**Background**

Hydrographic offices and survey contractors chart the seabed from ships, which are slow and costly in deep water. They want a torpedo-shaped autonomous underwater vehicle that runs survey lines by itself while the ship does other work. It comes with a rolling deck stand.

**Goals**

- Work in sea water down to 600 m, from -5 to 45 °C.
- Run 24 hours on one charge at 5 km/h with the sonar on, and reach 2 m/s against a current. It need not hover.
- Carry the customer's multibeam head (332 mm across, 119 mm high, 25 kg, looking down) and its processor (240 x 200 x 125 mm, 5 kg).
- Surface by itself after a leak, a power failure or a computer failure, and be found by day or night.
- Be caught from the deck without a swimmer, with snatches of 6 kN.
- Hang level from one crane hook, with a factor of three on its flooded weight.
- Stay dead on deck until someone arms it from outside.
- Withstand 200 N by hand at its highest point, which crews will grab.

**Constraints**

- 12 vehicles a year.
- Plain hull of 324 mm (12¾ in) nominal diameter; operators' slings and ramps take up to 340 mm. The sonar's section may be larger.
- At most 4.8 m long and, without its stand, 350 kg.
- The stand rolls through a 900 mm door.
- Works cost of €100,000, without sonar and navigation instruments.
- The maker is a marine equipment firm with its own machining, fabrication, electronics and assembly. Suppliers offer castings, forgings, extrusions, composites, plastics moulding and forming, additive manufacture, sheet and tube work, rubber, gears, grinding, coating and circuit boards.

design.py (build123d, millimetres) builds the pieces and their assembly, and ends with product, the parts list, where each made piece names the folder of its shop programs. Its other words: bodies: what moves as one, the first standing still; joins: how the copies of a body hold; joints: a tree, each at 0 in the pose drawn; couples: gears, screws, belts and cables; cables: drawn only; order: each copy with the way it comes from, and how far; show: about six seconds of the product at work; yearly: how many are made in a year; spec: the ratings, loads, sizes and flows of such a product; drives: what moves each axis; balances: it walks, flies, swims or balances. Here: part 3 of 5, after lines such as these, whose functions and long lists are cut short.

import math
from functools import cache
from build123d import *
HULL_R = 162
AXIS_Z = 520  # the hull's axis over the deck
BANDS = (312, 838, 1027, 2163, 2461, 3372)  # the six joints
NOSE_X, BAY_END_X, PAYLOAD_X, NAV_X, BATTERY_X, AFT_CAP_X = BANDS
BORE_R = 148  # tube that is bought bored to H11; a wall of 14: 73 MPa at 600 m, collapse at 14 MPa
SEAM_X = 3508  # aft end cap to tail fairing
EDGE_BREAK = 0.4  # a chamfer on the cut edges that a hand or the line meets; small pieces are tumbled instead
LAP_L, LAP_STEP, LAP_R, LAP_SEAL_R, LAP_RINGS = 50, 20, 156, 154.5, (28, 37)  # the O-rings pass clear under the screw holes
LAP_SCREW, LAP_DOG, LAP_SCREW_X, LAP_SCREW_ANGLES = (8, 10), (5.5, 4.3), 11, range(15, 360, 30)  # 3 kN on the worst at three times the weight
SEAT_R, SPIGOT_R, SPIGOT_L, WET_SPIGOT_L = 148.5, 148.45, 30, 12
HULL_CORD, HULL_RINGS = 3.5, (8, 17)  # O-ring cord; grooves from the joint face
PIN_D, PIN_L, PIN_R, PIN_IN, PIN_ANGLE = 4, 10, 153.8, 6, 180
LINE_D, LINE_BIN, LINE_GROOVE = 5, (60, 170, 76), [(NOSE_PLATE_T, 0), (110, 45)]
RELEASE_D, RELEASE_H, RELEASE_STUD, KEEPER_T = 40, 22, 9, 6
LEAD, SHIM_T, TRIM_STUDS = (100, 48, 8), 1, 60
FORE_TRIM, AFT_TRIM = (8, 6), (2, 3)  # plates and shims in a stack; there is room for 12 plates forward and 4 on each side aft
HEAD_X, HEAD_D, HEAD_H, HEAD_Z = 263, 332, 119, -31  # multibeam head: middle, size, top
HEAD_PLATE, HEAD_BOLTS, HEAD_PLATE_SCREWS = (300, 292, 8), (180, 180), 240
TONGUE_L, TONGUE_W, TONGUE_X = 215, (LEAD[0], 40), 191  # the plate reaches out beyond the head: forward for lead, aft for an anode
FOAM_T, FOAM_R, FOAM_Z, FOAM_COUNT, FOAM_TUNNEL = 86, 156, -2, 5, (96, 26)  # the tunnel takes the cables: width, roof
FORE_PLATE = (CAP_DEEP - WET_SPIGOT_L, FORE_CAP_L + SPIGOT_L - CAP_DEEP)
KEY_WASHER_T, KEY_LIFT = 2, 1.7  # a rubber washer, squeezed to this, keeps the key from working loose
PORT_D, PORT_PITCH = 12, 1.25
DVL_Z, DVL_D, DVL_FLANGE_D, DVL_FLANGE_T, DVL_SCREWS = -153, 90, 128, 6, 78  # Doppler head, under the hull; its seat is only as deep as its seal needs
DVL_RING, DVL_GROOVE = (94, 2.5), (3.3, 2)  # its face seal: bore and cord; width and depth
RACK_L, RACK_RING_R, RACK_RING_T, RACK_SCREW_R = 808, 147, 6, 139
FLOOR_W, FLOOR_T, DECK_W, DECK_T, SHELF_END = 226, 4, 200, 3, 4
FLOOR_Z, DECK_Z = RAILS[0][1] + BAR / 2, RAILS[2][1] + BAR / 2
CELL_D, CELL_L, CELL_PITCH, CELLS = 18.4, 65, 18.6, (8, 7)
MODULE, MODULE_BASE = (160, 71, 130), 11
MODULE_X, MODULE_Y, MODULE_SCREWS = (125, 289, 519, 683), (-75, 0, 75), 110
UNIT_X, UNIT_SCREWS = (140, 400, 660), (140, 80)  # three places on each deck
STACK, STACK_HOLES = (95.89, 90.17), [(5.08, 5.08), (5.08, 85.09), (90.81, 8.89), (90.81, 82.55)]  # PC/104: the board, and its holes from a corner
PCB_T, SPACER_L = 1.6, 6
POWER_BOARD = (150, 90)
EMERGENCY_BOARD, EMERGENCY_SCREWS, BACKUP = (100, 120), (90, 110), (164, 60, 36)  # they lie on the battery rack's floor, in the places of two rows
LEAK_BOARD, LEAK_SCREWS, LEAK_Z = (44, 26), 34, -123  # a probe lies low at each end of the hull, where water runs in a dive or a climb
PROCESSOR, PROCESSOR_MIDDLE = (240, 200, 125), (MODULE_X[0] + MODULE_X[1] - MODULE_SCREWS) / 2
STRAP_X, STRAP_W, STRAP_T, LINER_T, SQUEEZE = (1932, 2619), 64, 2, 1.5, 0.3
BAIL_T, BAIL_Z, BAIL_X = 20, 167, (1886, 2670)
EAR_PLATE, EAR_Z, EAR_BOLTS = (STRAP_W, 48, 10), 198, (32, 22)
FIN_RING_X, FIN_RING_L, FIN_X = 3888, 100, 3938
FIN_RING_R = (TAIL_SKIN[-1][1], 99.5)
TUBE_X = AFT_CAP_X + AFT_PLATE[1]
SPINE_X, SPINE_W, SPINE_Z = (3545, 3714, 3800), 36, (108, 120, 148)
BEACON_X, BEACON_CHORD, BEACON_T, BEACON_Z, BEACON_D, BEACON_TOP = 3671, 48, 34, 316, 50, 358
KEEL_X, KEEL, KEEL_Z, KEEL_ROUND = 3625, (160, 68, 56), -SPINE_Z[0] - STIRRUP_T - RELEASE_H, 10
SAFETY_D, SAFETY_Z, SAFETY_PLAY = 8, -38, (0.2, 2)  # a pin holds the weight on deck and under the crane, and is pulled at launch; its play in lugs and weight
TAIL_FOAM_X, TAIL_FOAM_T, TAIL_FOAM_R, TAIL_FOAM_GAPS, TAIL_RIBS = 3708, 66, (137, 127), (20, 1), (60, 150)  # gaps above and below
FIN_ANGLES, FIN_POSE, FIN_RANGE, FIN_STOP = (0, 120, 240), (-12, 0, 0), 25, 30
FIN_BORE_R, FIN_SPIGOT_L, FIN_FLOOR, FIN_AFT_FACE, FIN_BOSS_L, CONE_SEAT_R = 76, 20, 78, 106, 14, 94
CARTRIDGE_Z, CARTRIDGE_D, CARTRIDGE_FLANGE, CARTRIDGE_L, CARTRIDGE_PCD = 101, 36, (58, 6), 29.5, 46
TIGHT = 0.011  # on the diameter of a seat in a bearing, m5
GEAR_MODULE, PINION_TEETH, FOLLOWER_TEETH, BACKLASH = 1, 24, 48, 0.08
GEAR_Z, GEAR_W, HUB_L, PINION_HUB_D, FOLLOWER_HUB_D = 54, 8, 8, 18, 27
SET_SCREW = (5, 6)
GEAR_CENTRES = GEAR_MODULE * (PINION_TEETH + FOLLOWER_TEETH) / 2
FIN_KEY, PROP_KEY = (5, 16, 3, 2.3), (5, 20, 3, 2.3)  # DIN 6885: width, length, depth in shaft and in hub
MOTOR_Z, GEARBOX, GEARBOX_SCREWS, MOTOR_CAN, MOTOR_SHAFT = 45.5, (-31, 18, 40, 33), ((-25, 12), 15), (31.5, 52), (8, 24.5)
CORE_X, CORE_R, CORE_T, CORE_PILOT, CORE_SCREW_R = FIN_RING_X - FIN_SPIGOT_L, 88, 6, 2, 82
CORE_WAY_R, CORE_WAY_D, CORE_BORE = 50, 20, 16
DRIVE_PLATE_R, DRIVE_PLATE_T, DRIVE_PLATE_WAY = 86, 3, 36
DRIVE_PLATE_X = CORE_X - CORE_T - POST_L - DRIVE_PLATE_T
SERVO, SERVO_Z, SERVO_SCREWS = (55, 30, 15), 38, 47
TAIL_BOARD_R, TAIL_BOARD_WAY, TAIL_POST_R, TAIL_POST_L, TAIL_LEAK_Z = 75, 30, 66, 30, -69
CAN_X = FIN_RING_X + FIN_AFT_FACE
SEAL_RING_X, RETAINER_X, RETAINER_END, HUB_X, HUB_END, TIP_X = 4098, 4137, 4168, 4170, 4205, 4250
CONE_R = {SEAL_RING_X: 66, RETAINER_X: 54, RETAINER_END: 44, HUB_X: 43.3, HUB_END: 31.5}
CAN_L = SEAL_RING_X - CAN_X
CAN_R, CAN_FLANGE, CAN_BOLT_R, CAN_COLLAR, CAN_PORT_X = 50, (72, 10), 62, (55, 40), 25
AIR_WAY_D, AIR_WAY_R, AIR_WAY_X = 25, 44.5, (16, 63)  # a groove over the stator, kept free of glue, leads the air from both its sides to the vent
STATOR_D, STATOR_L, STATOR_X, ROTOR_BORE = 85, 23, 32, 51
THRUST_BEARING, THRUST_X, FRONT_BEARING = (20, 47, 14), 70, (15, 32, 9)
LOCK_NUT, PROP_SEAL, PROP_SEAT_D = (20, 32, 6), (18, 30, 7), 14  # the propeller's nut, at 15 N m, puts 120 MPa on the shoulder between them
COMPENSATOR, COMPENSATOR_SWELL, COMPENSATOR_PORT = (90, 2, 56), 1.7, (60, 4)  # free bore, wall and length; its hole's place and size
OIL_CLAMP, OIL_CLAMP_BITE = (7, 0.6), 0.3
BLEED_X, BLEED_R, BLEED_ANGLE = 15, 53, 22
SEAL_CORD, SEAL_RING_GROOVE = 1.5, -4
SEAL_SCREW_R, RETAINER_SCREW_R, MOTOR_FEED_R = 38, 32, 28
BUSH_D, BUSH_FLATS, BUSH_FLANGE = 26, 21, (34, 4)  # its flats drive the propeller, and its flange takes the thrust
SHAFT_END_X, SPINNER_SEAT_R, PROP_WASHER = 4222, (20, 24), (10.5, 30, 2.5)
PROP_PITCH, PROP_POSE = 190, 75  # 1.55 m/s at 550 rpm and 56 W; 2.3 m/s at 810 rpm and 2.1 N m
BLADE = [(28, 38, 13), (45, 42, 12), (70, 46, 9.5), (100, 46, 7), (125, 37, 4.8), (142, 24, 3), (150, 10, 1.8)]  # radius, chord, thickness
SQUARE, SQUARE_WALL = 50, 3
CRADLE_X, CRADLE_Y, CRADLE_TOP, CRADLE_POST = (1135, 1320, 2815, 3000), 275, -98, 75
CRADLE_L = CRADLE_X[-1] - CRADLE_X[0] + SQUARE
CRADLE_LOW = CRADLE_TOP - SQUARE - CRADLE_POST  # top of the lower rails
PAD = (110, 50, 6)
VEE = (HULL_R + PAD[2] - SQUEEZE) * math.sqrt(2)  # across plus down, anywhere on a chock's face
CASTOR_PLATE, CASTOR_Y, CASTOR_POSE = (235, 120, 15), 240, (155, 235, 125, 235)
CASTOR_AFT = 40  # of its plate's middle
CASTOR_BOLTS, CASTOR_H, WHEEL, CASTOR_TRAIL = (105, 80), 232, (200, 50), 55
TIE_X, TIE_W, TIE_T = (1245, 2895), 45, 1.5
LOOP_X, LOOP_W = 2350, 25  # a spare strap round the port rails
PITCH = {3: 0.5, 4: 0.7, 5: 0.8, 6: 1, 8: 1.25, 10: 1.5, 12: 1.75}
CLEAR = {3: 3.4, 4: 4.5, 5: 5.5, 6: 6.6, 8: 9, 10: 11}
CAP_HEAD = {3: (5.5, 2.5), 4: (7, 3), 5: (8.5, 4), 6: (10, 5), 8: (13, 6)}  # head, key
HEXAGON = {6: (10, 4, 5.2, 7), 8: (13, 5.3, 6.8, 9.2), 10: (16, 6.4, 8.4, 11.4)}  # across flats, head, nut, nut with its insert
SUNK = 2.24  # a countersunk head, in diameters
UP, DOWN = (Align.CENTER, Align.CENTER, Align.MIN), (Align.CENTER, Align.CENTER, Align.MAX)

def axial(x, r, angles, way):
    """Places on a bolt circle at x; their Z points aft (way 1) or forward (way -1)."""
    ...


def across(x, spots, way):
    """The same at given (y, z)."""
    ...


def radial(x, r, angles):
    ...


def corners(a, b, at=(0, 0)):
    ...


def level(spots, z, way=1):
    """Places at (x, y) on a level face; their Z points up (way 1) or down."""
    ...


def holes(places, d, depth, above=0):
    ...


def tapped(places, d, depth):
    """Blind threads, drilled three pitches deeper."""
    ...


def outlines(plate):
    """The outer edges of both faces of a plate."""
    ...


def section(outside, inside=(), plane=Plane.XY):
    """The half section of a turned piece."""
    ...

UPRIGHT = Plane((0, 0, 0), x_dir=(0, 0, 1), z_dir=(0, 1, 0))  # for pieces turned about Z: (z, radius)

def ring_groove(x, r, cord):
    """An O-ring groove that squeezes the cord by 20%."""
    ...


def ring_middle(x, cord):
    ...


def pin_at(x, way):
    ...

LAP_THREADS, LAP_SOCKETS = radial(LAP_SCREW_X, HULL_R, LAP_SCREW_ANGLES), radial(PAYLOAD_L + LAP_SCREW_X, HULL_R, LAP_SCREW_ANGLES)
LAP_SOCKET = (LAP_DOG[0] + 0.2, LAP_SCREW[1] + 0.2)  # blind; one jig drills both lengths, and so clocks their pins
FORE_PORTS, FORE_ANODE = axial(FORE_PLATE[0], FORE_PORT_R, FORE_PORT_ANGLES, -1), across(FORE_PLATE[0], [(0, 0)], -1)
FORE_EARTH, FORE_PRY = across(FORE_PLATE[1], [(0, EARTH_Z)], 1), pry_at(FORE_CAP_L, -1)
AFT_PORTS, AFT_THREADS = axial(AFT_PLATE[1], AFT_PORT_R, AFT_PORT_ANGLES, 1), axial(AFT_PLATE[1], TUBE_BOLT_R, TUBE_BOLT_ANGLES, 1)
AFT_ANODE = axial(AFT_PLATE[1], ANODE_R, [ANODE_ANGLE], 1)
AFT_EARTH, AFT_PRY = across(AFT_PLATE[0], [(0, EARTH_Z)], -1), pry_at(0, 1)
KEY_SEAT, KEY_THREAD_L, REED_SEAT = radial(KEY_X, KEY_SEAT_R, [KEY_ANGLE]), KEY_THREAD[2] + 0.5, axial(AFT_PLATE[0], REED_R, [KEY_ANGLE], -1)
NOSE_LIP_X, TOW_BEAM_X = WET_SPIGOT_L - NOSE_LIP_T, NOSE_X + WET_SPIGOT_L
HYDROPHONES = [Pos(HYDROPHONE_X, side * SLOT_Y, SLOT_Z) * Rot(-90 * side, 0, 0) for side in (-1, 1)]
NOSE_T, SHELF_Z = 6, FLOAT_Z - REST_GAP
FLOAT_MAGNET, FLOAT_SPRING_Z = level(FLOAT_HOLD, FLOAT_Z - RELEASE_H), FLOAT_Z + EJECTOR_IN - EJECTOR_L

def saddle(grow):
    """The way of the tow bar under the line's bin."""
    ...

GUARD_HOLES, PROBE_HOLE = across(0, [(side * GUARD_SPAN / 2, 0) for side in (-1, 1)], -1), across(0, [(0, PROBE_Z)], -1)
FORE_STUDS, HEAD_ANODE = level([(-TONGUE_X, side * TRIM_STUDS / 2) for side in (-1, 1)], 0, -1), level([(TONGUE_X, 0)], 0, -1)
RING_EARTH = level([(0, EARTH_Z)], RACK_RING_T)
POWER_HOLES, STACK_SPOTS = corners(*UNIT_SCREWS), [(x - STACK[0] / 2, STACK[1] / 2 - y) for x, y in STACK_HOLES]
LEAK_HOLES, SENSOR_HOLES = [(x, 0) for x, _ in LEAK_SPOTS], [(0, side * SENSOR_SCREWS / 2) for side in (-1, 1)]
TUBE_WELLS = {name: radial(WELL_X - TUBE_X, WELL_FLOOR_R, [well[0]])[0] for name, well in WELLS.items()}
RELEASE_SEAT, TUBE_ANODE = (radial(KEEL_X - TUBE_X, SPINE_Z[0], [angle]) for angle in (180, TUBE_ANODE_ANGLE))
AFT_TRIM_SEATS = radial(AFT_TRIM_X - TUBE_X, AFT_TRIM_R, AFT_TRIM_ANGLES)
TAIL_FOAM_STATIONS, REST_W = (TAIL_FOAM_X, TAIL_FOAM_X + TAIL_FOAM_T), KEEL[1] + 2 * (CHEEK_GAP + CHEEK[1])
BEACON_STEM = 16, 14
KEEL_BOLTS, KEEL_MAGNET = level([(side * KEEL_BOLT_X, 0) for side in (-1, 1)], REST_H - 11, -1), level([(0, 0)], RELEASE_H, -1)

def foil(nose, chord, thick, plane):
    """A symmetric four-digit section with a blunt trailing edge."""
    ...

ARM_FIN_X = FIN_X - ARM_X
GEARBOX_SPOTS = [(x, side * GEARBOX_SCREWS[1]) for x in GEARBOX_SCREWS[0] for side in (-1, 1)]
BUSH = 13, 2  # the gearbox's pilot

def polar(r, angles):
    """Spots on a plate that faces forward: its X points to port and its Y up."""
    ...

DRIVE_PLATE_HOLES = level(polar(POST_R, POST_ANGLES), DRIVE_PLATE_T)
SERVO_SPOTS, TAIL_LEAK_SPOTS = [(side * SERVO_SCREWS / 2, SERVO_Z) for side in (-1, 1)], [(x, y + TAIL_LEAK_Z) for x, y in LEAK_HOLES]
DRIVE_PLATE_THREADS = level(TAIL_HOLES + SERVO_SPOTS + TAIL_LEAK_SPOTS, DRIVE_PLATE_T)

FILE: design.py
def make_drive_plate():  # the servo drive's heat spreader
    with BuildPart() as plate:
        with BuildSketch():
            Circle(DRIVE_PLATE_R)
            Circle(DRIVE_PLATE_WAY / 2, mode=Mode.SUBTRACT)
            with Locations(*polar(CORE_WAY_R, (60, 180, 300))):
                Circle(CORE_WAY_D / 2 + 2, mode=Mode.SUBTRACT)
        extrude(amount=DRIVE_PLATE_T)
        holes(DRIVE_PLATE_HOLES, CLEAR[4], DRIVE_PLATE_T)
        holes(DRIVE_PLATE_THREADS, 3, DRIVE_PLATE_T)
    return plate.part


# ======== Thruster
STATOR_END, THRUST_END = STATOR_X + STATOR_L, THRUST_X + 2 * THRUST_BEARING[2]
STATOR_SEAT_R, THRUST_R = STATOR_D / 2 + 0.025, THRUST_BEARING[1] / 2
CAN = [(0, CAN_FLANGE[0]), (CAN_FLANGE[1], CAN_FLANGE[0]), (CAN_FLANGE[1], CAN_COLLAR[0]), (CAN_COLLAR[1], CAN_COLLAR[0]), (CAN_COLLAR[1], CAN_R),
       (CAN_L - 0.5, CAN_R), (CAN_L, CAN_R - 0.5)], [
    (0, STATOR_SEAT_R + 0.9), (2.5, STATOR_SEAT_R), (STATOR_END, STATOR_SEAT_R), (STATOR_END, 41.3), (THRUST_X - 6, 41.3), (THRUST_X - 6, 20.5),
    (THRUST_X, 20.5), (THRUST_X, THRUST_R),
    (CAN_L - 1, THRUST_R), (CAN_L, THRUST_R + 0.5)]
CAN_HOLES, CAN_THREADS = axial(CAN_FLANGE[1], CAN_BOLT_R, range(30, 360, 60), 1), axial(CAN_L, SEAL_SCREW_R, range(0, 360, 90), 1)
CAN_PORT_R, CAN_SPOT_D, OIL_PORT, FILL_STEM = CAN_COLLAR[0] - 1, 16, (8, 1), 8
CAN_VENT, CAN_FILL, CAN_SWELL = radial(CAN_PORT_X, CAN_PORT_R, [0]), radial(CAN_PORT_X, CAN_PORT_R, [180]), radial(COMPENSATOR_PORT[0], CAN_R, [180])
AIR_WAY, CAN_PORT_L = across(AIR_WAY_X[0], [(0, AIR_WAY_R - AIR_WAY_D / 2)], -1), CAN_PORT_R - STATOR_D / 2 + 0.5

def make_motor_can():
    with BuildPart() as can:
        revolve(section(*CAN), Axis.X)
        holes(CAN_HOLES, CLEAR[6], CAN_FLANGE[1])
        tapped(CAN_THREADS, 4, 12)
        holes(AIR_WAY, AIR_WAY_D, AIR_WAY_X[1] - AIR_WAY_X[0])
        holes(CAN_VENT + CAN_FILL, CAN_SPOT_D, 0, 5)
        holes(CAN_VENT, 6, CAN_PORT_L)
        holes(CAN_FILL, OIL_PORT[0], CAN_PORT_L)
        holes(CAN_SWELL, COMPENSATOR_PORT[1], CAN_PORT_L)
    return can.part


SEAL_RING_L, SEAL_SPIGOT_L, SEAL_R = RETAINER_X - SEAL_RING_X, CAN_L - THRUST_END - 0.1, PROP_SEAL[1] / 2
SEAL_SEAT_X = SEAL_RING_L - PROP_SEAL[2] - 2
SEAL_RING = [(-SEAL_SPIGOT_L, THRUST_R - 0.5), (0.5 - SEAL_SPIGOT_L, THRUST_R - 0.03), *ring_groove(SEAL_RING_GROOVE, THRUST_R - 0.03, SEAL_CORD),
             (0, THRUST_R - 0.03),
             (0, CONE_R[SEAL_RING_X] - 0.5), (0.5, CONE_R[SEAL_RING_X]), (SEAL_RING_L, CONE_R[RETAINER_X])], [
    (-SEAL_SPIGOT_L, 19.5), (SEAL_SEAT_X - 6, 19.5), (SEAL_SEAT_X - 6, 12), (SEAL_SEAT_X, 12), (SEAL_SEAT_X, SEAL_R), (SEAL_RING_L - 1, SEAL_R),
    (SEAL_RING_L, SEAL_R + 0.4)]
SEAL_RING_HOLES, SEAL_RING_THREADS = axial(SEAL_RING_L, SEAL_SCREW_R, range(0, 360, 90), 1), axial(SEAL_RING_L, RETAINER_SCREW_R, range(45, 360, 90), 1)
BLEED_PORT, BLEED_HOLE = radial(BLEED_X, BLEED_R, [BLEED_ANGLE]), (11, 10, 35)  # seat across; thread and hole deep
GRIP = 16  # under the heads of the seal housing's and the retainer's screws


def make_seal_housing():
    with BuildPart() as housing:
        revolve(section(*SEAL_RING), Axis.X)
        holes(SEAL_RING_HOLES, CLEAR[4], SEAL_RING_L)
        holes(SEAL_RING_HOLES, 8, SEAL_RING_L - GRIP)
        tapped(SEAL_RING_THREADS, 4, 12)
        holes(BLEED_PORT, BLEED_HOLE[0], 0, 12)
        holes(BLEED_PORT, 6, BLEED_HOLE[1])
        holes(BLEED_PORT, 6 - PITCH[6], BLEED_HOLE[2])
    return housing.part


RETAINER_L = RETAINER_END - RETAINER_X
RETAINER = [(-1.9, SEAL_R - 0.5), (-1.5, SEAL_R - 0.05), (0, SEAL_R - 0.05), (0, CONE_R[RETAINER_X] - 0.4), (0.4, CONE_R[RETAINER_X]),
            (RETAINER_L, CONE_R[RETAINER_END])], [(-1.9, 10), (RETAINER_L, 10)]
RETAINER_HOLES = axial(RETAINER_L, RETAINER_SCREW_R, range(45, 360, 90), 1)


def make_seal_retainer():
    with BuildPart() as retainer:
        revolve(section(*RETAINER), Axis.X)
        holes(RETAINER_HOLES, CLEAR[4], RETAINER_L)
        holes(RETAINER_HOLES, 8, RETAINER_L - GRIP)
    return retainer.part


CONE_X = FIN_RING_X + FIN_RING_L
CONE_L = SEAL_RING_X - CONE_X


def make_cone_fairing():
    port_x, swell_x, rib_x = (CAN_X + x - CONE_X for x in (CAN_PORT_X, CAN_COLLAR[1] + COMPENSATOR[2] / 2, CAN_FLANGE[1] + 1))
    with BuildPart() as cone:
        with Locations(*[radial(rib_x, CAN_BOLT_R - 3, [90])[0] * Pos(0, side * (CAP_HEAD[6][0] / 2 + 2), 0) for side in (-1, 1)]):
            Box(22, 3, 40, align=(Align.MIN, Align.CENTER, Align.MIN))  # astride a bolt's head, they keep its holes in line
        revolve(section([(0.3, FIN_RING_R[1] - 2), (CONE_L, CONE_R[SEAL_RING_X] - 2)]), Axis.X, mode=Mode.INTERSECT)
        revolve(section([(0.3, FIN_RING_R[1]), (CONE_L, CONE_R[SEAL_RING_X])],
                        [(0.3, CONE_SEAT_R + 0.3), (7, CONE_SEAT_R + 0.3), (7, CONE_SEAT_R - 1), (CONE_L - 5, CONE_R[SEAL_RING_X] - 3),
                         (CONE_L - 5, CAN_R + 0.3), (CONE_L, CAN_R + 0.3)]), Axis.X)
        holes(radial(port_x, FIN_RING_R[1], [180]), 22, 25)  # floods the cone, and reaches the fill valve
        holes(radial(port_x, FIN_RING_R[1], [0]) + radial(swell_x, FIN_RING_R[1], [180]), 12, 35)  # for the vent screw, and to gauge the compensator
    return cone.part


ROTOR_END, PROP_SEAT, PROP_SEAT_END, SHAFT_L = STATOR_END + 2, HUB_X - CAN_X, HUB_END - CAN_X, SHAFT_END_X - CAN_X
FRONT_BEARING_X, NUT_THREAD, PROP_THREAD = FIN_BOSS_L - FRONT_BEARING[2], (THRUST_END + 1.5, THRUST_END + 8), (PROP_SEAT_END + 2, SHAFT_L)
THRUST_SEAT_END, NUT_RELIEF_R = THRUST_END - 0.5, 9.2
FRONT_JOURNAL_R, THRUST_JOURNAL_R = (FRONT_BEARING[0] + TIGHT) / 2, (THRUST_BEARING[0] + TIGHT) / 2
PROP_SHAFT = [(FRONT_BEARING_X - 0.5, 7), (FRONT_BEARING_X, FRONT_JOURNAL_R), (FIN_BOSS_L, FRONT_JOURNAL_R), (FIN_BOSS_L, 9.5), (STATOR_X - 2, 9.5),
              (STATOR_X - 2, 25), (STATOR_X - 1.5, ROTOR_BORE / 2 - 0.015),
              (ROTOR_END, ROTOR_BORE / 2 - 0.015), (ROTOR_END, 27), (ROTOR_END + 3, 27), (ROTOR_END + 3, 13), (THRUST_X, 13),
              (THRUST_X, THRUST_JOURNAL_R), (THRUST_SEAT_END, THRUST_JOURNAL_R),
              (THRUST_SEAT_END, NUT_RELIEF_R), (NUT_THREAD[0], NUT_RELIEF_R), (NUT_THREAD[0], 10), (NUT_THREAD[1] - 1, 10),
              (NUT_THREAD[1], PROP_SEAL[0] / 2), (PROP_SEAT - 1, PROP_SEAL[0] / 2), (PROP_SEAT, PROP_SEAL[0] / 2 - 0.3),
              (PROP_SEAT, PROP_SEAT_D / 2 - 0.01), (PROP_SEAT_END - 1.5, PROP_SEAT_D / 2 - 0.01),
              (PROP_SEAT_END - 1, PROP_SEAT_D / 2 - 0.5), (PROP_SEAT_END - 1, 4), (PROP_THREAD[0], 4), (PROP_THREAD[0], 5), (SHAFT_L - 0.8, 5), (SHAFT_L, 4.2)], ()
PROP_KEY_SEAT = Pos((PROP_SEAT + PROP_SEAT_END) / 2, PROP_SEAT_D / 2 - PROP_KEY[2], 0) * Rot(-90, 0, 0)
SPINNER_THREAD = across(SHAFT_L, [(0, 0)], 1)


def make_propeller_shaft():
    with BuildPart() as shaft:
        revolve(section(*PROP_SHAFT), Axis.X)
        with BuildSketch(Plane(PROP_KEY_SEAT)):
            SlotOverall(PROP_KEY[1], PROP_KEY[0])
        extrude(amount=PROP_KEY[0], mode=Mode.SUBTRACT)
        tapped(SPINNER_THREAD, 4, 11)
    return shaft.part


PROP_HUB_L = HUB_END - HUB_X
PROP_BUSH = [(0, BUSH_FLANGE[0] / 2), (BUSH_FLANGE[1], BUSH_FLANGE[0] / 2), (BUSH_FLANGE[1], BUSH_D / 2), (PROP_HUB_L - 0.5, BUSH_D / 2),
             (PROP_HUB_L, BUSH_D / 2 - 0.5)], [(0, PROP_SEAT_D / 2 + 0.3), (0.3, PROP_SEAT_D / 2), (PROP_HUB_L, PROP_SEAT_D / 2)]


def make_propeller_bush():
    with BuildPart() as bush:
        revolve(section(*PROP_BUSH), Axis.X)
        Box(PROP_HUB_L, PROP_SEAT_D / 2 + PROP_KEY[3], PROP_KEY[0], align=(Align.MIN, Align.MIN, Align.CENTER), mode=Mode.SUBTRACT)
        with Locations(*radial(BUSH_FLANGE[1], BUSH_FLATS / 2, (0, 180))):
            Box(PROP_HUB_L, BUSH_D, BUSH_D, align=(Align.MIN, Align.CENTER, Align.MIN), mode=Mode.SUBTRACT)
    return bush.part


def make_propeller():
    with BuildPart() as blade:  # right-handed: it turns clockwise, seen from aft
        loft([foil(-chord / 2, chord, thick, Plane((PROP_HUB_L / 2, 0, r), x_dir=(PROP_PITCH, -2 * math.pi * r, 0), z_dir=(0, 0, 1)))
              for r, chord, thick in BLADE])
    with BuildPart() as propeller:
        revolve(section([(0, CONE_R[HUB_X]), (PROP_HUB_L, CONE_R[HUB_END])]), Axis.X)
        with Locations(Rot(0, 0, 0), Rot(180, 0, 0)):
            add(blade.part)
        with BuildSketch(Plane.YZ):
            Circle(BUSH_D / 2 + 0.1)
            Rectangle(2 * BUSH_D, BUSH_FLATS + 0.2, mode=Mode.INTERSECT)
        extrude(amount=PROP_HUB_L, mode=Mode.SUBTRACT)
        holes(across(0, [(0, 0)], -1), BUSH_FLANGE[0] + 0.6, BUSH_FLANGE[1])
        with BuildSketch(Plane.YZ.offset(PROP_HUB_L)):  # the spinner's groove
            Circle(SPINNER_SEAT_R[1] + 0.2)
            Circle(SPINNER_SEAT_R[0] - 0.5, mode=Mode.SUBTRACT)
        extrude(amount=-4, mode=Mode.SUBTRACT)
    return propeller.part


SPINNER_L, SPINNER_SCREW_X = TIP_X - HUB_END, SHAFT_END_X - HUB_END + GRIP


def make_spinner():
    floor = SHAFT_END_X - HUB_END
    with BuildPart() as spinner:
        with BuildSketch():
            with BuildLine():
                Spline((0.2, CONE_R[HUB_END]), (28, 21), (SPINNER_L, 6), tangents=[(1, -0.34), (0.3, -1)])
                Polyline((SPINNER_L, 6), (SPINNER_L, 0), (floor, 0), (floor, SPINNER_SEAT_R[0]), (-3, SPINNER_SEAT_R[0]), (-3, SPINNER_SEAT_R[1]),
                         (0.2, SPINNER_SEAT_R[1]), (0.2, CONE_R[HUB_END]))
            make_face()
        revolve(axis=Axis.X)
        with BuildSketch(Plane.YZ.offset(PROP_WASHER[2] + 1)):  # the propeller's nut drives it
            Circle(SPINNER_SEAT_R[0] + 1)
            RegularPolygon(HEXAGON[10][0] / 2 + 0.25, 6, major_radius=False, rotation=90, mode=Mode.SUBTRACT)
        extrude(amount=floor - PROP_WASHER[2])
        holes(across(SPINNER_SCREW_X, [(0, 0)], 1), CLEAR[4], GRIP)
        holes(across(SPINNER_SCREW_X, [(0, 0)], 1), 8, 0, SPINNER_L)
    return spinner.part


# ======== Cradle
def square_tube(length, start=0, end=0):
    """Along X, measured on its middle line; the ends are mitred about Z."""
    with BuildPart() as tube:
        with BuildSketch(Plane.YZ.offset(-SQUARE)):
            Rectangle(SQUARE, SQUARE)
            Rectangle(SQUARE - 2 * SQUARE_WALL, SQUARE - 2 * SQUARE_WALL, mode=Mode.SUBTRACT)
        extrude(amount=length + 2 * SQUARE)
        split(bisect_by=Plane((0, 0, 0), z_dir=(1, -math.tan(math.radians(start)), 0)))
        split(bisect_by=Plane((length, 0, 0), z_dir=(-1, math.tan(math.radians(end)), 0)))
    return tube.part


CROSS_L = 2 * CRADLE_Y - SQUARE
VEE_MIDDLE = VEE + SQUARE / math.sqrt(2)
KNEE_Y, HEEL_Y = VEE_MIDDLE + CRADLE_TOP - SQUARE / 2, VEE_MIDDLE + CRADLE_LOW  # the ends of a chock's middle line
STUB, CHOCK = (CROSS_L / 2 - KNEE_Y, 0, 22.5), ((KNEE_Y - HEEL_Y) * math.sqrt(2), -22.5, 45)


@cache
def make_cradle_rail():
    return square_tube(CRADLE_L)


@cache
def make_cradle_cross_tube():
    return square_tube(CROSS_L)


@cache
def make_cradle_post():
    return square_tube(CRADLE_POST)


@cache
def make_cradle_arm():
    return square_tube(*STUB)


@cache
def make_cradle_chock():
    return square_tube(*CHOCK)


@cache
def make_rail_cap():  # it covers the rail's sawn edge, and the seam is dressed flush
    with BuildPart() as cap:
        with BuildSketch():
            RectangleRounded(SQUARE, SQUARE, 1)
        extrude(amount=SQUARE_WALL)
    return cap.part


CASTOR_THREADS = level(corners(*CASTOR_BOLTS, (CASTOR_AFT, 0)), CASTOR_PLATE[2])


@cache
def make_castor_plate():
    with BuildPart() as plate:
        with BuildSketch():
            RectangleRounded(*CASTOR_PLATE[:2], 6)
        extrude(amount=CASTOR_PLATE[2])
        chamfer(outlines(plate), EDGE_BREAK)
        holes(CASTOR_THREADS, 10, CASTOR_PLATE[2])
    return plate.part


@cache
def make_chock_pad():
    with BuildPart() as pad:
        with BuildSketch():
            RectangleRounded(*PAD[:2], 4)
        extrude(amount=PAD[2])
    return pad.part


# ======== Standard parts
def hexagon(flats, z=0):
    with BuildSketch(Plane.XY.offset(z)) as outline:
        RegularPolygon(flats / 2, 6, major_radius=False)
    return outline.sketch


def shank(d, length, top=0):
    return section([(-length, 0.4 * d), (0.1 * d - length, d / 2), (top, d / 2)], (), UPRIGHT)


@cache
def make_cap_screw(d, length):
    head, key = CAP_HEAD[d]
    with BuildPart() as screw:
        revolve(shank(d, length), Axis.Z)
        Cylinder(head / 2, d, align=UP)
        extrude(hexagon(key, d), -0.55 * d, mode=Mode.SUBTRACT)
    return screw.part


@cache
def make_sunk_screw(d, length):
    with BuildPart() as screw:
        revolve(shank(d, length), Axis.Z)
        Cone(d / 2, SUNK * d / 2, (SUNK - 1) * d / 2, align=DOWN)
        extrude(hexagon({3: 2, 4: 2.5, 5: 3}[d]), -0.44 * d, mode=Mode.SUBTRACT)
    return screw.part


@cache
def make_bolt(d, length):
    with BuildPart() as bolt:
        revolve(shank(d, length), Axis.Z)
        extrude(hexagon(HEXAGON[d][0]), HEXAGON[d][1])
    return bolt.part


@cache
def make_set_screw():
    with BuildPart() as screw:
        revolve(shank(*SET_SCREW), Axis.Z)
        extrude(hexagon(2.5), -2.3, mode=Mode.SUBTRACT)
    return screw.part


@cache
def make_dog_screw():
    (d, length), (dog_d, dog_l) = LAP_SCREW, LAP_DOG
    with BuildPart() as screw:
        revolve(section([(-length, dog_d / 2), (dog_l - length, dog_d / 2), (dog_l + 1 - length, d / 2), (0, d / 2)], (), UPRIGHT), Axis.Z)
        extrude(hexagon(4), -3, mode=Mode.SUBTRACT)
    return screw.part


@cache
def make_stud(length):
    with BuildPart() as stud:
        revolve(shank(6, length), Axis.Z)
    return stud.part


@cache
def make_nut(d, flats, height, insert=0):
    with BuildPart() as nut:
        extrude(hexagon(flats), height)
        if insert:
            Cylinder(0.47 * flats, insert, align=UP)
        Hole(d / 2)
    return nut.part


@cache
def make_sleeve(bore, outside, length, align=UP):
    """Washers, spacers, inserts, seals and the rings of bearings."""
    with BuildPart() as sleeve:
        Cylinder(outside / 2, length, align=align)
        Cylinder(bore / 2, length, align=align, mode=Mode.SUBTRACT)
    return sleeve.part


@cache
def make_race(size, outer):
    bore, outside, width = size
    step = 0.16 * (outside - bore)
    with BuildPart() as race:
        add(make_sleeve(bore + 2 * step + 0.2, outside, width) if outer else make_sleeve(bore, bore + 2 * step, width))
        chamfer(race.edges().filter_by(GeomType.CIRCLE).group_by(SortBy.RADIUS)[-1 if outer else 0], 0.3)
        if outer:  # the balls and their cage stand back from the faces
            holes(level([(0, 0)], width) + level([(0, 0)], 0, -1), outside - 2 * step, 0.4)
    return race.part


@cache
def make_pin(d, length):
    with BuildPart() as pin:
        Cylinder(d / 2, length, align=UP)
        chamfer(pin.edges().filter_by(GeomType.CIRCLE), 0.08 * min(d, length))
    return pin.part


def make_disc(d, length):
    with BuildPart() as disc:
        Cylinder(d / 2, length, align=UP)
    return disc.part


@cache
def make_o_ring(bore, cord):
    with BuildPart() as ring:
        Torus((bore + cord) / 2, cord / 2)
    return ring.part


@cache
def make_key(size):
    with BuildPart() as key:
        with BuildSketch():
            SlotOverall(size[1], size[0])
        extrude(amount=size[0])
        chamfer(key.edges().group_by(Axis.Z)[0] + key.edges().group_by(Axis.Z)[-1], 0.2)
    return key.part


@cache
def make_circlip(groove, thick, back, lug, gap):
    """back and lug: the ring's width and its lugs' height, outward on a shaft and inward (negative) in a bore."""
    r = groove / 2
    with BuildPart() as clip:
        with BuildSketch():
            Circle(r + max(lug, 0))
            Circle(r + min(lug, 0), mode=Mode.SUBTRACT)
            with BuildSketch(mode=Mode.SUBTRACT):
                Circle(max(r + back, r + lug))
                Circle(min(r + back, r + lug), mode=Mode.SUBTRACT)
                Rectangle(gap + 2 * abs(lug), groove, align=(Align.CENTER, Align.MAX), mode=Mode.SUBTRACT)
            Rectangle(gap, groove, align=(Align.CENTER, Align.MAX), mode=Mode.SUBTRACT)
        extrude(amount=thick)
    return clip.part


@cache
def make_standoff(d, flats, length, stud):
    with BuildPart() as standoff:
        extrude(hexagon(flats), length)
        revolve(shank(d, stud), Axis.Z)
        holes(level([(0, 0)], length), d, 3 * d)
    return standoff.part


TAG_T, TAG_BARREL, TAG_END = 0.8, 4, 12


@cache
def make_earth_tag():
    with BuildPart() as tag:
        with BuildSketch():
            Circle(4.75)
            Rectangle(TAG_END - 4, 3.4, align=(Align.MIN, Align.CENTER))
            Circle(2.65, mode=Mode.SUBTRACT)
        extrude(amount=TAG_T)
        with Locations(*across(TAG_END, [(0, TAG_BARREL / 2)], 1)):
            Cylinder(TAG_BARREL / 2, 5, align=DOWN)
    return tag.part


@cache
def make_rack_buffer():
    leg, foot, back = 1.5, RACK_RING_R - 5, BORE_R + 0.3
    with BuildPart() as buffer:
        revolve(section([(-leg, back - 1), (1, back), (RACK_RING_T - 1, back), (RACK_RING_T + leg, back - 1)],
                        [(-leg, foot), (0, foot), (0, RACK_RING_R), (RACK_RING_T, RACK_RING_R), (RACK_RING_T, foot), (RACK_RING_T + leg, foot)],
                        UPRIGHT), Axis.Z)
    return buffer.part


def make_grommet():
    r, plate = CORE_WAY_D / 2, CORE_T + CORE_PILOT
    with BuildPart() as grommet:
        revolve(section([(-plate - 2, r + 3), (-plate, r + 3), (-plate, r), (0, r), (0, r + 3), (2, r + 3)], [(-plate - 2, r - 3), (2, r - 3)],
                        UPRIGHT), Axis.Z)
    return grommet.part


def make_lock_nut():
    with BuildPart() as nut:
        add(make_sleeve(*LOCK_NUT))
        chamfer(nut.edges().filter_by(GeomType.CIRCLE).group_by(SortBy.RADIUS)[-1].sort_by(Axis.Z)[0], 2)
        with PolarLocations(LOCK_NUT[1] / 2, 4):
            Box(4, 4, 3 * LOCK_NUT[2], mode=Mode.SUBTRACT)
    return nut.part


def make_shaft_seal():
    r, h, w = PROP_SEAL[0] / 2, (PROP_SEAL[1] + 0.2 - PROP_SEAL[0]) / 2, PROP_SEAL[2]  # its rubber case is 0.2 over its bore
    case = [(0.93, 0), (1, 0.1), (1, 0.9), (0.93, 1), (0.76, 1), (0.72, 0.95), (0.72, 0.28)]
    lip = [(0.3, 0.28), (0.25, 0.42), (0.4, 0.62), (0.36, 0.88), (0.23, 0.95), (0, 0.72), (0.205, 0.28), (0.22, 0)]
    with BuildPart() as seal:
        with BuildSketch(Plane.XZ):
            with BuildLine():
                Polyline(*[(r + a * h, b * w) for a, b in case], *[(r + a * w, b * w) for a, b in lip], close=True)
            make_face()
        revolve(axis=Axis.Z)
    return seal.part


# ======== Bought units: motors
STATOR_BORE, AIR_GAP, COIL_H, COIL_R, SLOTS, POLES, LEAD_L = 63, 0.6, 5.5, (32.8, 40.3), 18, 20, 10


def make_stator():
    with BuildPart() as stack:
        add(make_sleeve(STATOR_BORE, STATOR_D, STATOR_L))
        with PolarLocations(STATOR_BORE / 2, SLOTS):
            Box(2.4, 1.2, STATOR_L, align=UP, mode=Mode.SUBTRACT)
    return stack.part


def make_windings():
    with BuildPart() as windings:
        with Locations((0, 0, -COIL_H), (0, 0, STATOR_L)):
            add(make_sleeve(2 * COIL_R[0], 2 * COIL_R[1], COIL_H))
        with Locations((0, 0, -COIL_H), (0, 0, STATOR_L + COIL_H)):
            with PolarLocations(sum(COIL_R) / 2, SLOTS):
                Box(10, 1, 1.5 * COIL_H, mode=Mode.SUBTRACT)  # between the coils
        with Locations((0, 0, STATOR_L + COIL_H - 1)):
            with PolarLocations(sum(COIL_R) / 2, 3, 170, 60):
                Cylinder(1, LEAD_L, align=UP)
    return windings.part


def make_rotor():
    with BuildPart() as rotor:
        add(make_sleeve(ROTOR_BORE, STATOR_BORE - 2 * AIR_GAP, STATOR_L + 4))
        with PolarLocations(STATOR_BORE / 2 - AIR_GAP, POLES):
            Box(6, 0.5, STATOR_L + 4, align=UP, mode=Mode.SUBTRACT)  # between the magnets
    return rotor.part


@cache
def make_gear_motor():
    fore, aft, width, height = GEARBOX
    with BuildPart() as case:
        with BuildSketch():
            with Locations(((fore + aft) / 2, 0)):
                RectangleRounded(aft - fore, width, 3)
        extrude(amount=-height)
        Cylinder(BUSH[0] / 2 - 0.03, BUSH[1], align=UP)
        with Locations(*across(fore, [(0, -height / 2)], -1)):
            Cylinder(MOTOR_CAN[0] / 2, MOTOR_CAN[1], align=UP)
            Box(6, 14, MOTOR_CAN[1] + 5, align=UP)  # its socket
        holes(level([(0, 0)], BUSH[1]), MOTOR_SHAFT[0] + 0.1, height - 2)
        holes(level(GEARBOX_SPOTS, 0), 4, 10)
    return case.part


@cache
def make_gear_motor_shaft():
    with BuildPart() as shaft:
        with Locations((0, 0, 5 - GEARBOX[3])):
            add(make_pin(MOTOR_SHAFT[0] - 0.02, MOTOR_SHAFT[1] + GEARBOX[3] - 5))
        with Locations((1 - MOTOR_SHAFT[0], 0, GEAR_Z - MOTOR_Z)):
            Box(MOTOR_SHAFT[0], MOTOR_SHAFT[0], MOTOR_SHAFT[1], align=UP, mode=Mode.SUBTRACT)
    return shaft.part


# ======== Bought units: fittings, sensors and electronics
STEM_L, COLLAR_L, NOSE_D, NOSE_L, PLUG_L = 16, 6, 16, 16, 34
DATA_NOSE_D = 18  # the shore power plug can't go over it
MICRO, MICRO_PLUG_L, PROBE_STEM, HYDROPHONE_STEM = (8, 8), 22, 22, 18  # a sensor's socket passes its nut


@cache
def make_fitting(d, stem, flats, body_d=0, body_l=0):
    """Anything that screws into a port: a threaded stem, a hexagon with its O-ring, and a round body."""
    with BuildPart() as fitting:
        revolve(shank(d, stem), Axis.Z)
        extrude(hexagon(flats), COLLAR_L)
        if body_d:
            with Locations((0, 0, COLLAR_L)):
                Cylinder(body_d / 2, body_l, align=UP)
            chamfer(fitting.edges().sort_by(Axis.Z)[-1], 0.06 * body_d)
    return fitting.part


def make_compensator():  # as it lies on the can, charged
    _, wall, length = COMPENSATOR
    cuff = OIL_CLAMP[0] + 1
    with BuildPart() as sleeve:
        with BuildSketch():
            with BuildLine():
                for r in (CAN_R, CAN_R + wall):
                    Line((0, r), (cuff, r))
                    ThreePointArc((cuff, r), (length / 2, r + COMPENSATOR_SWELL), (length - cuff, r))
                    Line((length - cuff, r), (length, r))
                for x in (0, length):
                    Line((x, CAN_R), (x, CAN_R + wall))
            make_face()
        revolve(axis=Axis.X)
    return sleeve.part


@cache
def make_oil_clamp():
    (width, thick), r = OIL_CLAMP, CAN_R + COMPENSATOR[1] - OIL_CLAMP_BITE
    with BuildPart() as clamp:
        Cylinder(r + thick, width, align=UP)
        with Locations((r, 0, 0)):
            Box(6, 12, width, align=UP)  # its ear
        Cylinder(r, width, align=UP, mode=Mode.SUBTRACT)
    return clamp.part


def make_safety_pin():
    tip, head, ring, ball = 8, (14, 8), (13, 1), (3, 0.6)
    with BuildPart() as pin:
        revolve(shank(SAFETY_D, REST_W + tip), Axis.Z)
        Cylinder(head[0] / 2, head[1], align=UP)
        with Locations(Pos(0, 0, head[1] / 2 + ring[0]) * Rot(90, 0, 0)):
            Torus(*ring)
        with Locations(((SAFETY_D - ball[0]) / 2 + ball[1], 0, -REST_W - ball[0] / 2)):
            Sphere(ball[0] / 2)  # sprung
    return pin.part


@cache
def make_plug(sleeve_d, boot_d, length, socket=(NOSE_D, NOSE_L)):
    with BuildPart() as plug:
        revolve(section([(0, sleeve_d / 2), (socket[1] + 4, sleeve_d / 2), (socket[1] + 4, boot_d / 2), (length, 0.4 * boot_d)], (), UPRIGHT), Axis.Z)
        holes(level([(0, 0)], 0, -1), socket[0], socket[1] + 0.5)
    return plug.part


@cache
def make_wet_sensor(d, length, stem):
    """A potted body on a stem, which ends in a socket."""
    with BuildPart() as sensor:
        Cylinder(d / 2, length, align=UP)
        fillet(sensor.edges().sort_by(Axis.Z)[-1], d / 4)
        revolve(shank(PORT_D, stem), Axis.Z)
        Cylinder(MICRO[0] / 2, stem + MICRO[1], align=DOWN)
    return sensor.part


def make_sonar_head():
    with BuildPart() as head:
        Cylinder(HEAD_D / 2, HEAD_H, align=DOWN)
        fillet(head.edges().filter_by(GeomType.CIRCLE), 8)
        Cylinder(22, 52, align=UP)  # its socket
        holes(level(corners(*HEAD_BOLTS), 0), 8, 15)
    return head.part


DVL_BODY_L = 70


def make_doppler_head():
    with BuildPart() as head:
        Cylinder(DVL_FLANGE_D / 2, DVL_FLANGE_T, align=UP)
        Cylinder(DVL_D / 2 - 0.05, DVL_BODY_L, align=DOWN)
        with Locations((0, 0, DVL_FLANGE_T)):
            Cone(48, 18, 13, align=UP)
        with PolarLocations(0, 4):
            with Locations(Pos(31, 0, DVL_FLANGE_T + 3) * Rot(0, 24, 0)):
                Cylinder(15, 5, align=UP)  # the four beams
        add(make_sleeve(sum(DVL_RING) - DVL_GROOVE[0], sum(DVL_RING) + DVL_GROOVE[0], DVL_GROOVE[1]), mode=Mode.SUBTRACT)
        holes(level(corners(DVL_SCREWS, DVL_SCREWS), DVL_FLANGE_T), CLEAR[5], DVL_FLANGE_T)
    return head.part


def make_case(size, threads, d, socket_z):
    """A closed unit that stands on z = 0 and is screwed from below; its sockets are at its ends, or on its top if socket_z is 0."""
    with BuildPart() as case:
        with BuildSketch():
            RectangleRounded(*size[:2], 8)
        extrude(amount=size[2])
        holes(level(threads, 0, -1), d, 12)
        if socket_z:
            with Locations(*across(0, [(-25, socket_z), (25, socket_z)], 1)):
                Cylinder(9, size[0] + 20)
        else:
            with Locations((-25, 0, size[2]), (25, 0, size[2])):
                Cylinder(9, 10, align=UP)
    return case.part


UNIT_BODY, UNIT_FOOT = (124, 70, 34), 3


@cache
def make_deck_unit():
    with BuildPart() as unit:
        with BuildSketch():
            RectangleRounded(*POWER_BOARD, 4)
        extrude(amount=UNIT_FOOT)
        Box(*UNIT_BODY, align=UP)
        with Locations((0, 0, UNIT_BODY[2] / 2)):
            Box(UNIT_BODY[0] + 12, 54, 10)  # sockets
        holes(level(POWER_HOLES, UNIT_FOOT), CLEAR[3], UNIT_FOOT)
    return unit.part


STACK_H, STACK_PITCH = 37, 15


@cache
def make_computer():
    with BuildPart() as stack:
        for k in range(3):
            with Locations((0, 0, STACK_H - k * STACK_PITCH)):
                Box(*STACK, PCB_T, align=DOWN)
        with Locations(*STACK_SPOTS):
            Cylinder(3, STACK_H, align=UP)
        with Locations((STACK[0] / 2 - 5, 0, STACK_H), (5 - STACK[0] / 2, 0, STACK_H)):
            Box(10, 70, 2 * STACK_PITCH, align=DOWN)  # bus and sockets
        with Locations((0, 0, STACK_H)):
            with GridLocations(0, 6, 1, 7):
                Box(40, 2, 10, align=UP)  # heat sink
        holes(level(STACK_SPOTS, STACK_H), 3.2, STACK_H)
    return stack.part


def make_servo_drive():
    with BuildPart() as drive:
        Box(*SERVO[:2], UNIT_FOOT, align=UP)
        Box(SERVO_SCREWS - 9, *SERVO[1:], align=UP)
        holes(level([(x, 0) for x, _ in SERVO_SPOTS], UNIT_FOOT), CLEAR[3], UNIT_FOOT)
    return drive.part


MODULE_SOCKET_X, MODULE_SOCKET_H, MODULE_DATA, MODULE_SPOTS = 50, 10, (8, 16, 5), [(side * MODULE_SCREWS / 2, 0) for side in (-1, 1)]


@cache
def make_battery_module():
    length, width, height = MODULE
    rise = CELL_PITCH * math.sin(math.radians(60))
    with BuildPart() as module:
        Box(length, width, MODULE_BASE, align=UP)
        with Locations((0, 0, height)):
            Box(length, width, 3, align=DOWN)  # protection board under its lid
            with Locations((MODULE_SOCKET_X - 8, 0), (8 - MODULE_SOCKET_X, 0)):
                Box(16, 8, MODULE_SOCKET_H, align=UP)
            Box(*MODULE_DATA, align=UP)
        with BuildSketch(Plane.XZ):
            with Locations(*[((i - CELLS[0] / 2 + 0.25 + k % 2 / 2) * CELL_PITCH, MODULE_BASE + 9.5 + k * rise) for i in range(CELLS[0])
                             for k in range(CELLS[1])]):
                Circle(CELL_D / 2)
        extrude(amount=width / 2, both=True)
        with Locations((0, CELL_L / 2 - 1), (0, 1 - CELL_L / 2)):
            Box(length, 3, height, align=UP)  # cell holders
        holes(level(MODULE_SPOTS, 0, -1), 5, 10)
    return module.part


@cache
def make_lead(thick):
    with BuildPart() as lead:
        with BuildSketch():
            RectangleRounded(*LEAD[:2], 4)
            with GridLocations(TRIM_STUDS, 0, 2, 1):
                Circle(3.5, mode=Mode.SUBTRACT)
        extrude(amount=thick)
    return lead.part


def make_recovery_line():  # its hank, as it lies flaked in the bin
    with BuildPart() as hank:
        Box(*[size - 2 * LINE_D for size in LINE_BIN], align=UP)
        fillet(hank.edges(), 2 * LINE_D)
        extrude(Pos(0, 0, LINE_BIN[2] - SHELF_Z) * saddle(5), LINE_BIN[0], both=True, mode=Mode.SUBTRACT)
    return hank.part


def make_aerials():
    with BuildPart() as aerials:
        with BuildSketch():
            RectangleRounded(80, 30, 8)
        extrude(amount=4)
        with Locations((-20, 0, 4), (20, 0, 4)):
            Box(25, 25, 9, align=UP)  # ceramic patches
    return aerials.part


def make_strobe():
    height = BEACON_TOP - BEACON_Z
    with BuildPart() as strobe:
        Cylinder(BEACON_D / 2, height, align=UP)
        fillet(strobe.edges().sort_by(Axis.Z)[-1], BEACON_D / 2 - 3)
        Cylinder(BEACON_STEM[0] / 2, BEACON_STEM[1], align=DOWN)
    return strobe.part


@cache
def make_release_magnet():
    with BuildPart() as magnet:
        Cylinder(RELEASE_D / 2, RELEASE_H, align=UP)
        revolve(shank(6, RELEASE_STUD), Axis.Z)
    return magnet.part


# ======== Bought units: cradle
CASTOR_TOP, CASTOR_RACE, CASTOR_HUB, CASTOR_AXLE = (140, 110, 4), (86, 14), 59, 12
WHEEL_AT = Pos(-CASTOR_TRAIL, 0, WHEEL[0] / 2 - CASTOR_H) * Rot(90, 0, 0)


@cache
def make_castor_top():
    with BuildPart() as top:
        with BuildSketch():
            RectangleRounded(*CASTOR_TOP[:2], 10)
        extrude(amount=-CASTOR_TOP[2])
        holes(level(corners(*CASTOR_BOLTS), 0), CLEAR[10], CASTOR_TOP[2])
    return top.part


@cache
def make_castor_fork():
    crown, sheet = -CASTOR_TOP[2] - CASTOR_RACE[1], CASTOR_TOP[2]
    with BuildPart() as fork:
        with BuildSketch(Plane.XZ):
            with Locations((-CASTOR_TRAIL, WHEEL[0] / 2 - CASTOR_H)):
                Circle(1.3 * CASTOR_AXLE)
            with Locations((0, crown - CASTOR_RACE[1] / 2)):
                Rectangle(*CASTOR_RACE)
            make_hull()
        extrude(amount=CASTOR_HUB / 2 + sheet, both=True)
        with Locations((0, 0, crown - sheet)):
            Box(WHEEL[0], CASTOR_HUB, CASTOR_H, align=DOWN, mode=Mode.SUBTRACT)
        with Locations((0, 0, crown)):
            Cylinder(CASTOR_RACE[0] / 2, CASTOR_RACE[1], align=UP)
        with Locations(WHEEL_AT):
            Cylinder(CASTOR_AXLE / 2, CASTOR_HUB + 2 * sheet + 16)
    return fork.part


@cache
def make_castor_wheel():
    with BuildPart() as wheel:
        Cylinder(WHEEL[0] / 2, WHEEL[1])
        fillet(wheel.edges().filter_by(GeomType.CIRCLE), 10)
        holes(level([(0, 0)], WHEEL[1] / 2) + level([(0, 0)], -WHEEL[1] / 2, -1), 0.66 * WHEEL[0], 15)
        Cylinder(13, CASTOR_HUB - 0.4)
        Hole(CASTOR_AXLE / 2 + 0.1)
    return wheel.part


TIE_Y = CRADLE_Y + SQUARE / 2
TIE_LEAVES = math.atan2(CRADLE_TOP, TIE_Y) + math.acos(HULL_R / math.hypot(TIE_Y, CRADLE_TOP))  # where a strap leaves the hull

@cache
def make_tie_down():  # its hooks and loose tails are left out
    with BuildPart() as strap:
        with BuildSketch(Plane.YZ):
            for t, mode in ((TIE_T, Mode.ADD), (0, Mode.SUBTRACT)):
                side = [(TIE_Y + t, CRADLE_TOP - SQUARE - t), (TIE_Y + t, CRADLE_TOP + t / 2),
                        ((HULL_R + t) * math.cos(TIE_LEAVES), (HULL_R + t) * math.sin(TIE_LEAVES))]
                Polygon(*side, *[(-y, z) for y, z in side[::-1]], align=None, mode=mode)
                Circle(HULL_R + t, mode=mode)
            with Locations((0, CRADLE_TOP)):
                Rectangle(CROSS_L, 2 * HULL_R, align=(Align.CENTER, Align.MAX), mode=Mode.SUBTRACT)
        extrude(amount=TIE_W / 2, both=True)
    return strap.part


def make_rail_strap():
    height = CRADLE_TOP - CRADLE_LOW + SQUARE
    with BuildPart() as strap:
        with BuildSketch(Plane.YZ):
            RectangleRounded(SQUARE + 2 * TIE_T, height + 2 * TIE_T, TIE_T)
            Rectangle(SQUARE, height, mode=Mode.SUBTRACT)
            with Locations((-SQUARE / 2 - TIE_T - 5, -height / 4)):
                RectangleRounded(12, 40, 4)  # its cam buckle
        extrude(amount=LOOP_W / 2, both=True)
    return strap.part


@cache
def make_ratchet():
    with BuildPart() as ratchet:
        Box(TIE_W + 12, 130, 10, align=UP)
        with Locations(Pos(0, -35, 26) * Rot(0, 90, 0)):
            Cylinder(22, TIE_W)  # the spool, with its webbing
    return ratchet.part


# ======== Where the copies stand
def station(x, angle=0):
    return Pos(x, 0, AXIS_Z) * Rot(angle, 0, 0)


def on(frames, places, lift=0):
    """Each of the places in each of the frames, lifted along its own Z."""
    return [f * p * Pos(0, 0, lift) for f in (frames if isinstance(frames, list) else [frames]) for p in places]


HERE = [Location()]
FLIP, TURN = Rot(180, 0, 0), Rot(0, 0, 180)
AFTWARD, FORWARD = Location(Plane.YZ), TURN * Location(Plane.YZ)  # plates across the hull, with their Y up
NOSE, BAY, FORE, NAV_AT, AFT, TAIL, TUBE_AT, RING, CAN_AT = (station(x) for x in (0, NOSE_X, BAY_END_X, NAV_X, AFT_CAP_X, SEAM_X, TUBE_X, FIN_RING_X, CAN_X))
CLAMPS = [station(x, angle) for x in BANDS for angle in (0, 180)]
JOINTS = [(NOSE_X, 1), (BAY_END_X, -1), (PAYLOAD_X, 1), (NAV_X, -1), (BATTERY_X, 1), (AFT_CAP_X, -1)]  # and the way that each spigot points
BAY_RINGS = [BAY, station(BAY_END_X) * TURN]
HEAD = BAY * Pos(HEAD_X, 0, HEAD_Z)
RACKS = [station(BATTERY_X + SPIGOT_L + RACK_RING_T), station(NAV_X - SPIGOT_L - RACK_RING_T) * TURN]  # battery, payload
FLOORS, DECKS = on(RACKS, [Pos(0, 0, FLOOR_Z)]), on(RACKS, [Pos(0, 0, DECK_Z)])
RACK_RINGS = on(RACKS, [Pos(x, 0, 0) * AFTWARD for x in (-RACK_RING_T, RACK_L)])
UNITS = on(DECKS, [Pos(x, 0, DECK_T) for x in UNIT_X])  # radio, computer, power board; modem, logger, converter
PROCESSOR_SPOTS, PROCESSOR_SEAT = corners(MODULE_X[1] - MODULE_X[0], 2 * MODULE_Y[2]), FLOORS[1] * Pos(PROCESSOR_MIDDLE, 0, 0)
BATTERY_ROWS = [floor * Pos(x, 0, 0) for floor, xs in zip(FLOORS, (MODULE_X[:2], MODULE_X[2:])) for x in xs]
MODULES = on(BATTERY_ROWS, [Pos(0, y, 0) for y in MODULE_Y])
EMERGENCY, BACKUP_SEAT = FLOORS[0] * Pos(MODULE_X[3], 0, FLOOR_T + SPACER_L), FLOORS[0] * Pos(MODULE_X[2], 0, 0)
ANODES = on(FORE, FORE_ANODE) + on(AFT, AFT_ANODE) + on(HEAD, HEAD_ANODE) + on(TUBE_AT, TUBE_ANODE)
EARTHS = on(FORE, FORE_EARTH) + on(AFT, AFT_EARTH) + on(RACK_RINGS[3::-2], RING_EARTH)  # the end caps, and the racks that face them
KEEL_AT, TOW_AT, KEY_AT = station(KEEL_X) * Pos(0, 0, KEEL_Z), station(TOW_BEAM_X), AFT * KEY_SEAT[0] * Pos(0, 0, KEY_LIFT)
MAGNETS = on(KEEL_AT, KEEL_MAGNET) + on(NOSE, FLOAT_MAGNET)
STACKS = [(HEAD * Pos(-TONGUE_X, 0, 0) * FLIP * Rot(0, 0, 90), *FORE_TRIM)] + [(seat, *AFT_TRIM) for seat in on(TUBE_AT, AFT_TRIM_SEATS)]
STACK_TOPS = [seat * Pos(side * TRIM_STUDS / 2, 0, plates * LEAD[2] + shims * SHIM_T) for seat, plates, shims in STACKS for side in (-1, 1)]
SLABS = [BAY * Pos(HEAD_X + (k - FOAM_COUNT / 2) * FOAM_T, 0, 0) * AFTWARD for k in range(FOAM_COUNT)]
TAIL_FOAMS = [[station(x) * AFTWARD, station(x + TAIL_FOAM_T) * FORWARD] for x in TAIL_FOAM_STATIONS]  # starboard, port
STRAPS = [station(x) for x in STRAP_X]
EAR_PLATES = on(STRAPS, [turn * Pos(0, -BAIL_T / 2 - STRAP_T, EAR_Z) * Rot(90, 0, 0) for turn in (Location(), TURN)])
SPINE = station(SPINE_X[0])
WELL_AT = {name: TUBE_AT * place for name, place in TUBE_WELLS.items()}
WET_PORTS, MAST_PORT = on(FORE, FORE_PORTS[:5]) + on(AFT, AFT_PORTS[1:]), on(AFT, AFT_PORTS[:1])
SENSOR_SOCKETS = on(NOSE, [PROBE_HOLE[0] * FLIP], PROBE_STEM) + on(NOSE, [p * FLIP for p in HYDROPHONES], HYDROPHONE_STEM)
FIN_FRAMES = [station(FIN_X, angle) for angle in FIN_ANGLES]
FINS = [frame * Rot(0, 0, pose) for frame, pose in zip(FIN_FRAMES, FIN_POSE)]
RATIO = FOLLOWER_TEETH / PINION_TEETH
PINIONS = [frame * Pos(-GEAR_CENTRES, 0, 0) * Rot(0, 0, 180 / PINION_TEETH - RATIO * pose) for frame, pose in zip(FIN_FRAMES, FIN_POSE)]
CARTRIDGES, ARMS = on(FIN_FRAMES, HERE, CARTRIDGE_Z), on(FIN_FRAMES, [Pos(-ARM_FIN_X, 0, MOTOR_Z)])
SENSORS = on(FIN_FRAMES, HERE, MOTOR_Z - PCB_T)
CORE_AT, DRIVE_PLATE = station(CORE_X), station(DRIVE_PLATE_X + DRIVE_PLATE_T) * FORWARD
TAIL_BOARD = DRIVE_PLATE * Pos(0, 0, DRIVE_PLATE_T + TAIL_POST_L)
LEAK_BOARDS = [RACK_RINGS[1] * Pos(0, LEAK_Z, RACK_RING_T + SPACER_L), FORE * Pos(FORE_PLATE[1], 0, 0) * AFTWARD * Pos(0, LEAK_Z, SPACER_L),
               DRIVE_PLATE * Pos(0, TAIL_LEAK_Z, DRIVE_PLATE_T + SPACER_L)]
POWER = UNITS[2] * Pos(0, 0, SPACER_L)
BOARD_HOLES = on(POWER, level(POWER_HOLES, 0)) + on(LEAK_BOARDS, level(LEAK_HOLES, 0)) + on(EMERGENCY, level(corners(*EMERGENCY_SCREWS), 0))
SHAFT = station(CAN_X, PROP_POSE)
CRADLE_ARMS = [station(x) * Location(Plane((0, side * CROSS_L / 2, CRADLE_TOP - SQUARE / 2), (0, -side, 0), (-side, 0, 0))) for x in CRADLE_X
               for side in (-1, 1)]
CHOCKS = on(CRADLE_ARMS, [Pos(STUB[0], 0, 0) * Rot(0, 0, -45)])
CRADLE_RAILS = [station(CRADLE_X[0] - SQUARE / 2) * Pos(0, side * CRADLE_Y, z - SQUARE / 2) for z in (CRADLE_LOW, CRADLE_TOP) for side in (-1, 1)]
CASTORS = [Pos(sum(pair) / 2 + CASTOR_AFT, side * CASTOR_Y, CASTOR_H) for pair in (CRADLE_X[:2], CRADLE_X[2:]) for side in (-1, 1)]
FORKS = [castor * Rot(0, 0, pose) for castor, pose in zip(CASTORS, CASTOR_POSE)]


def aft(x, frame=NOSE):
    """On the axis at x, with Z pointing aft."""
    return [frame * Pos(x, 0, 0) * Rot(0, 90, 0)]


def fore(x, frame=NOSE):
    return [frame * Pos(x, 0, 0) * Rot(0, -90, 0)]


AT = {
    "Cradle rail": CRADLE_RAILS,
    "Cradle cross tube": [station(x) * Pos(0, -CROSS_L / 2, CRADLE_LOW - SQUARE / 2) * Rot(0, 0, 90) for x in CRADLE_X],
    "Cradle post": [station(x) * Pos(0, side * CRADLE_Y, CRADLE_LOW) * Rot(0, -90, 0) for x in CRADLE_X for side in (-1, 1)],
    "Cradle arm": CRADLE_ARMS,
    "Cradle chock": CHOCKS,
    "Rail cap": on(CRADLE_RAILS, [FORWARD, Pos(CRADLE_L, 0, 0) * AFTWARD]),
    "Chock pad": on(CHOCKS, [Pos(PAD[0] / 2 - 10, SQUARE / 2, 0) * Rot(-90, 0, 0)]),
    "Castor plate": on(CASTORS, [Pos(-CASTOR_AFT, 0, 0)]),
    "Castor top": CASTORS,
    "Castor fork": FORKS,
    "Castor wheel": on(FORKS, [WHEEL_AT]),
    "Castor bolt": on(CASTORS, level(corners(*CASTOR_BOLTS), -CASTOR_TOP[2], -1)),
    "Tie-down strap": [station(x) for x in TIE_X],
    "Strap ratchet": [station(x, math.degrees(TIE_LEAVES) - 90) * Pos(0, 70, HULL_R + TIE_T) for x in TIE_X],
    "Rail strap": [station(LOOP_X) * Pos(0, -CRADLE_Y, (CRADLE_TOP + CRADLE_LOW - SQUARE) / 2)],
    # pressure hull
    "Forward end cap": [FORE],
    "Payload hull": [station(PAYLOAD_X)],
    "Hull extension": STRAPS[:1],
    "Lap O-ring": [aft(STRAP_X[0] + ring_middle(d, HULL_CORD))[0] for d in LAP_RINGS],
    "Lap screw, thread lock": on(STRAPS[0], LAP_THREADS, LAP_SCREW[1] - LAP_SOCKET[1]),
    "Navigation housing": [NAV_AT],
    "Battery hull": [station(BATTERY_X)],
    "Aft end cap": [AFT],
    "Hull O-ring": [aft(x + way * ring_middle(d, HULL_CORD))[0] for x, way in JOINTS[2:] for d in HULL_RINGS],
    "Joint pin": [station(x) * pin_at(0, way)[0] * Pos(0, 0, -PIN_IN) for x, way in JOINTS],
    "Clamp half": CLAMPS,
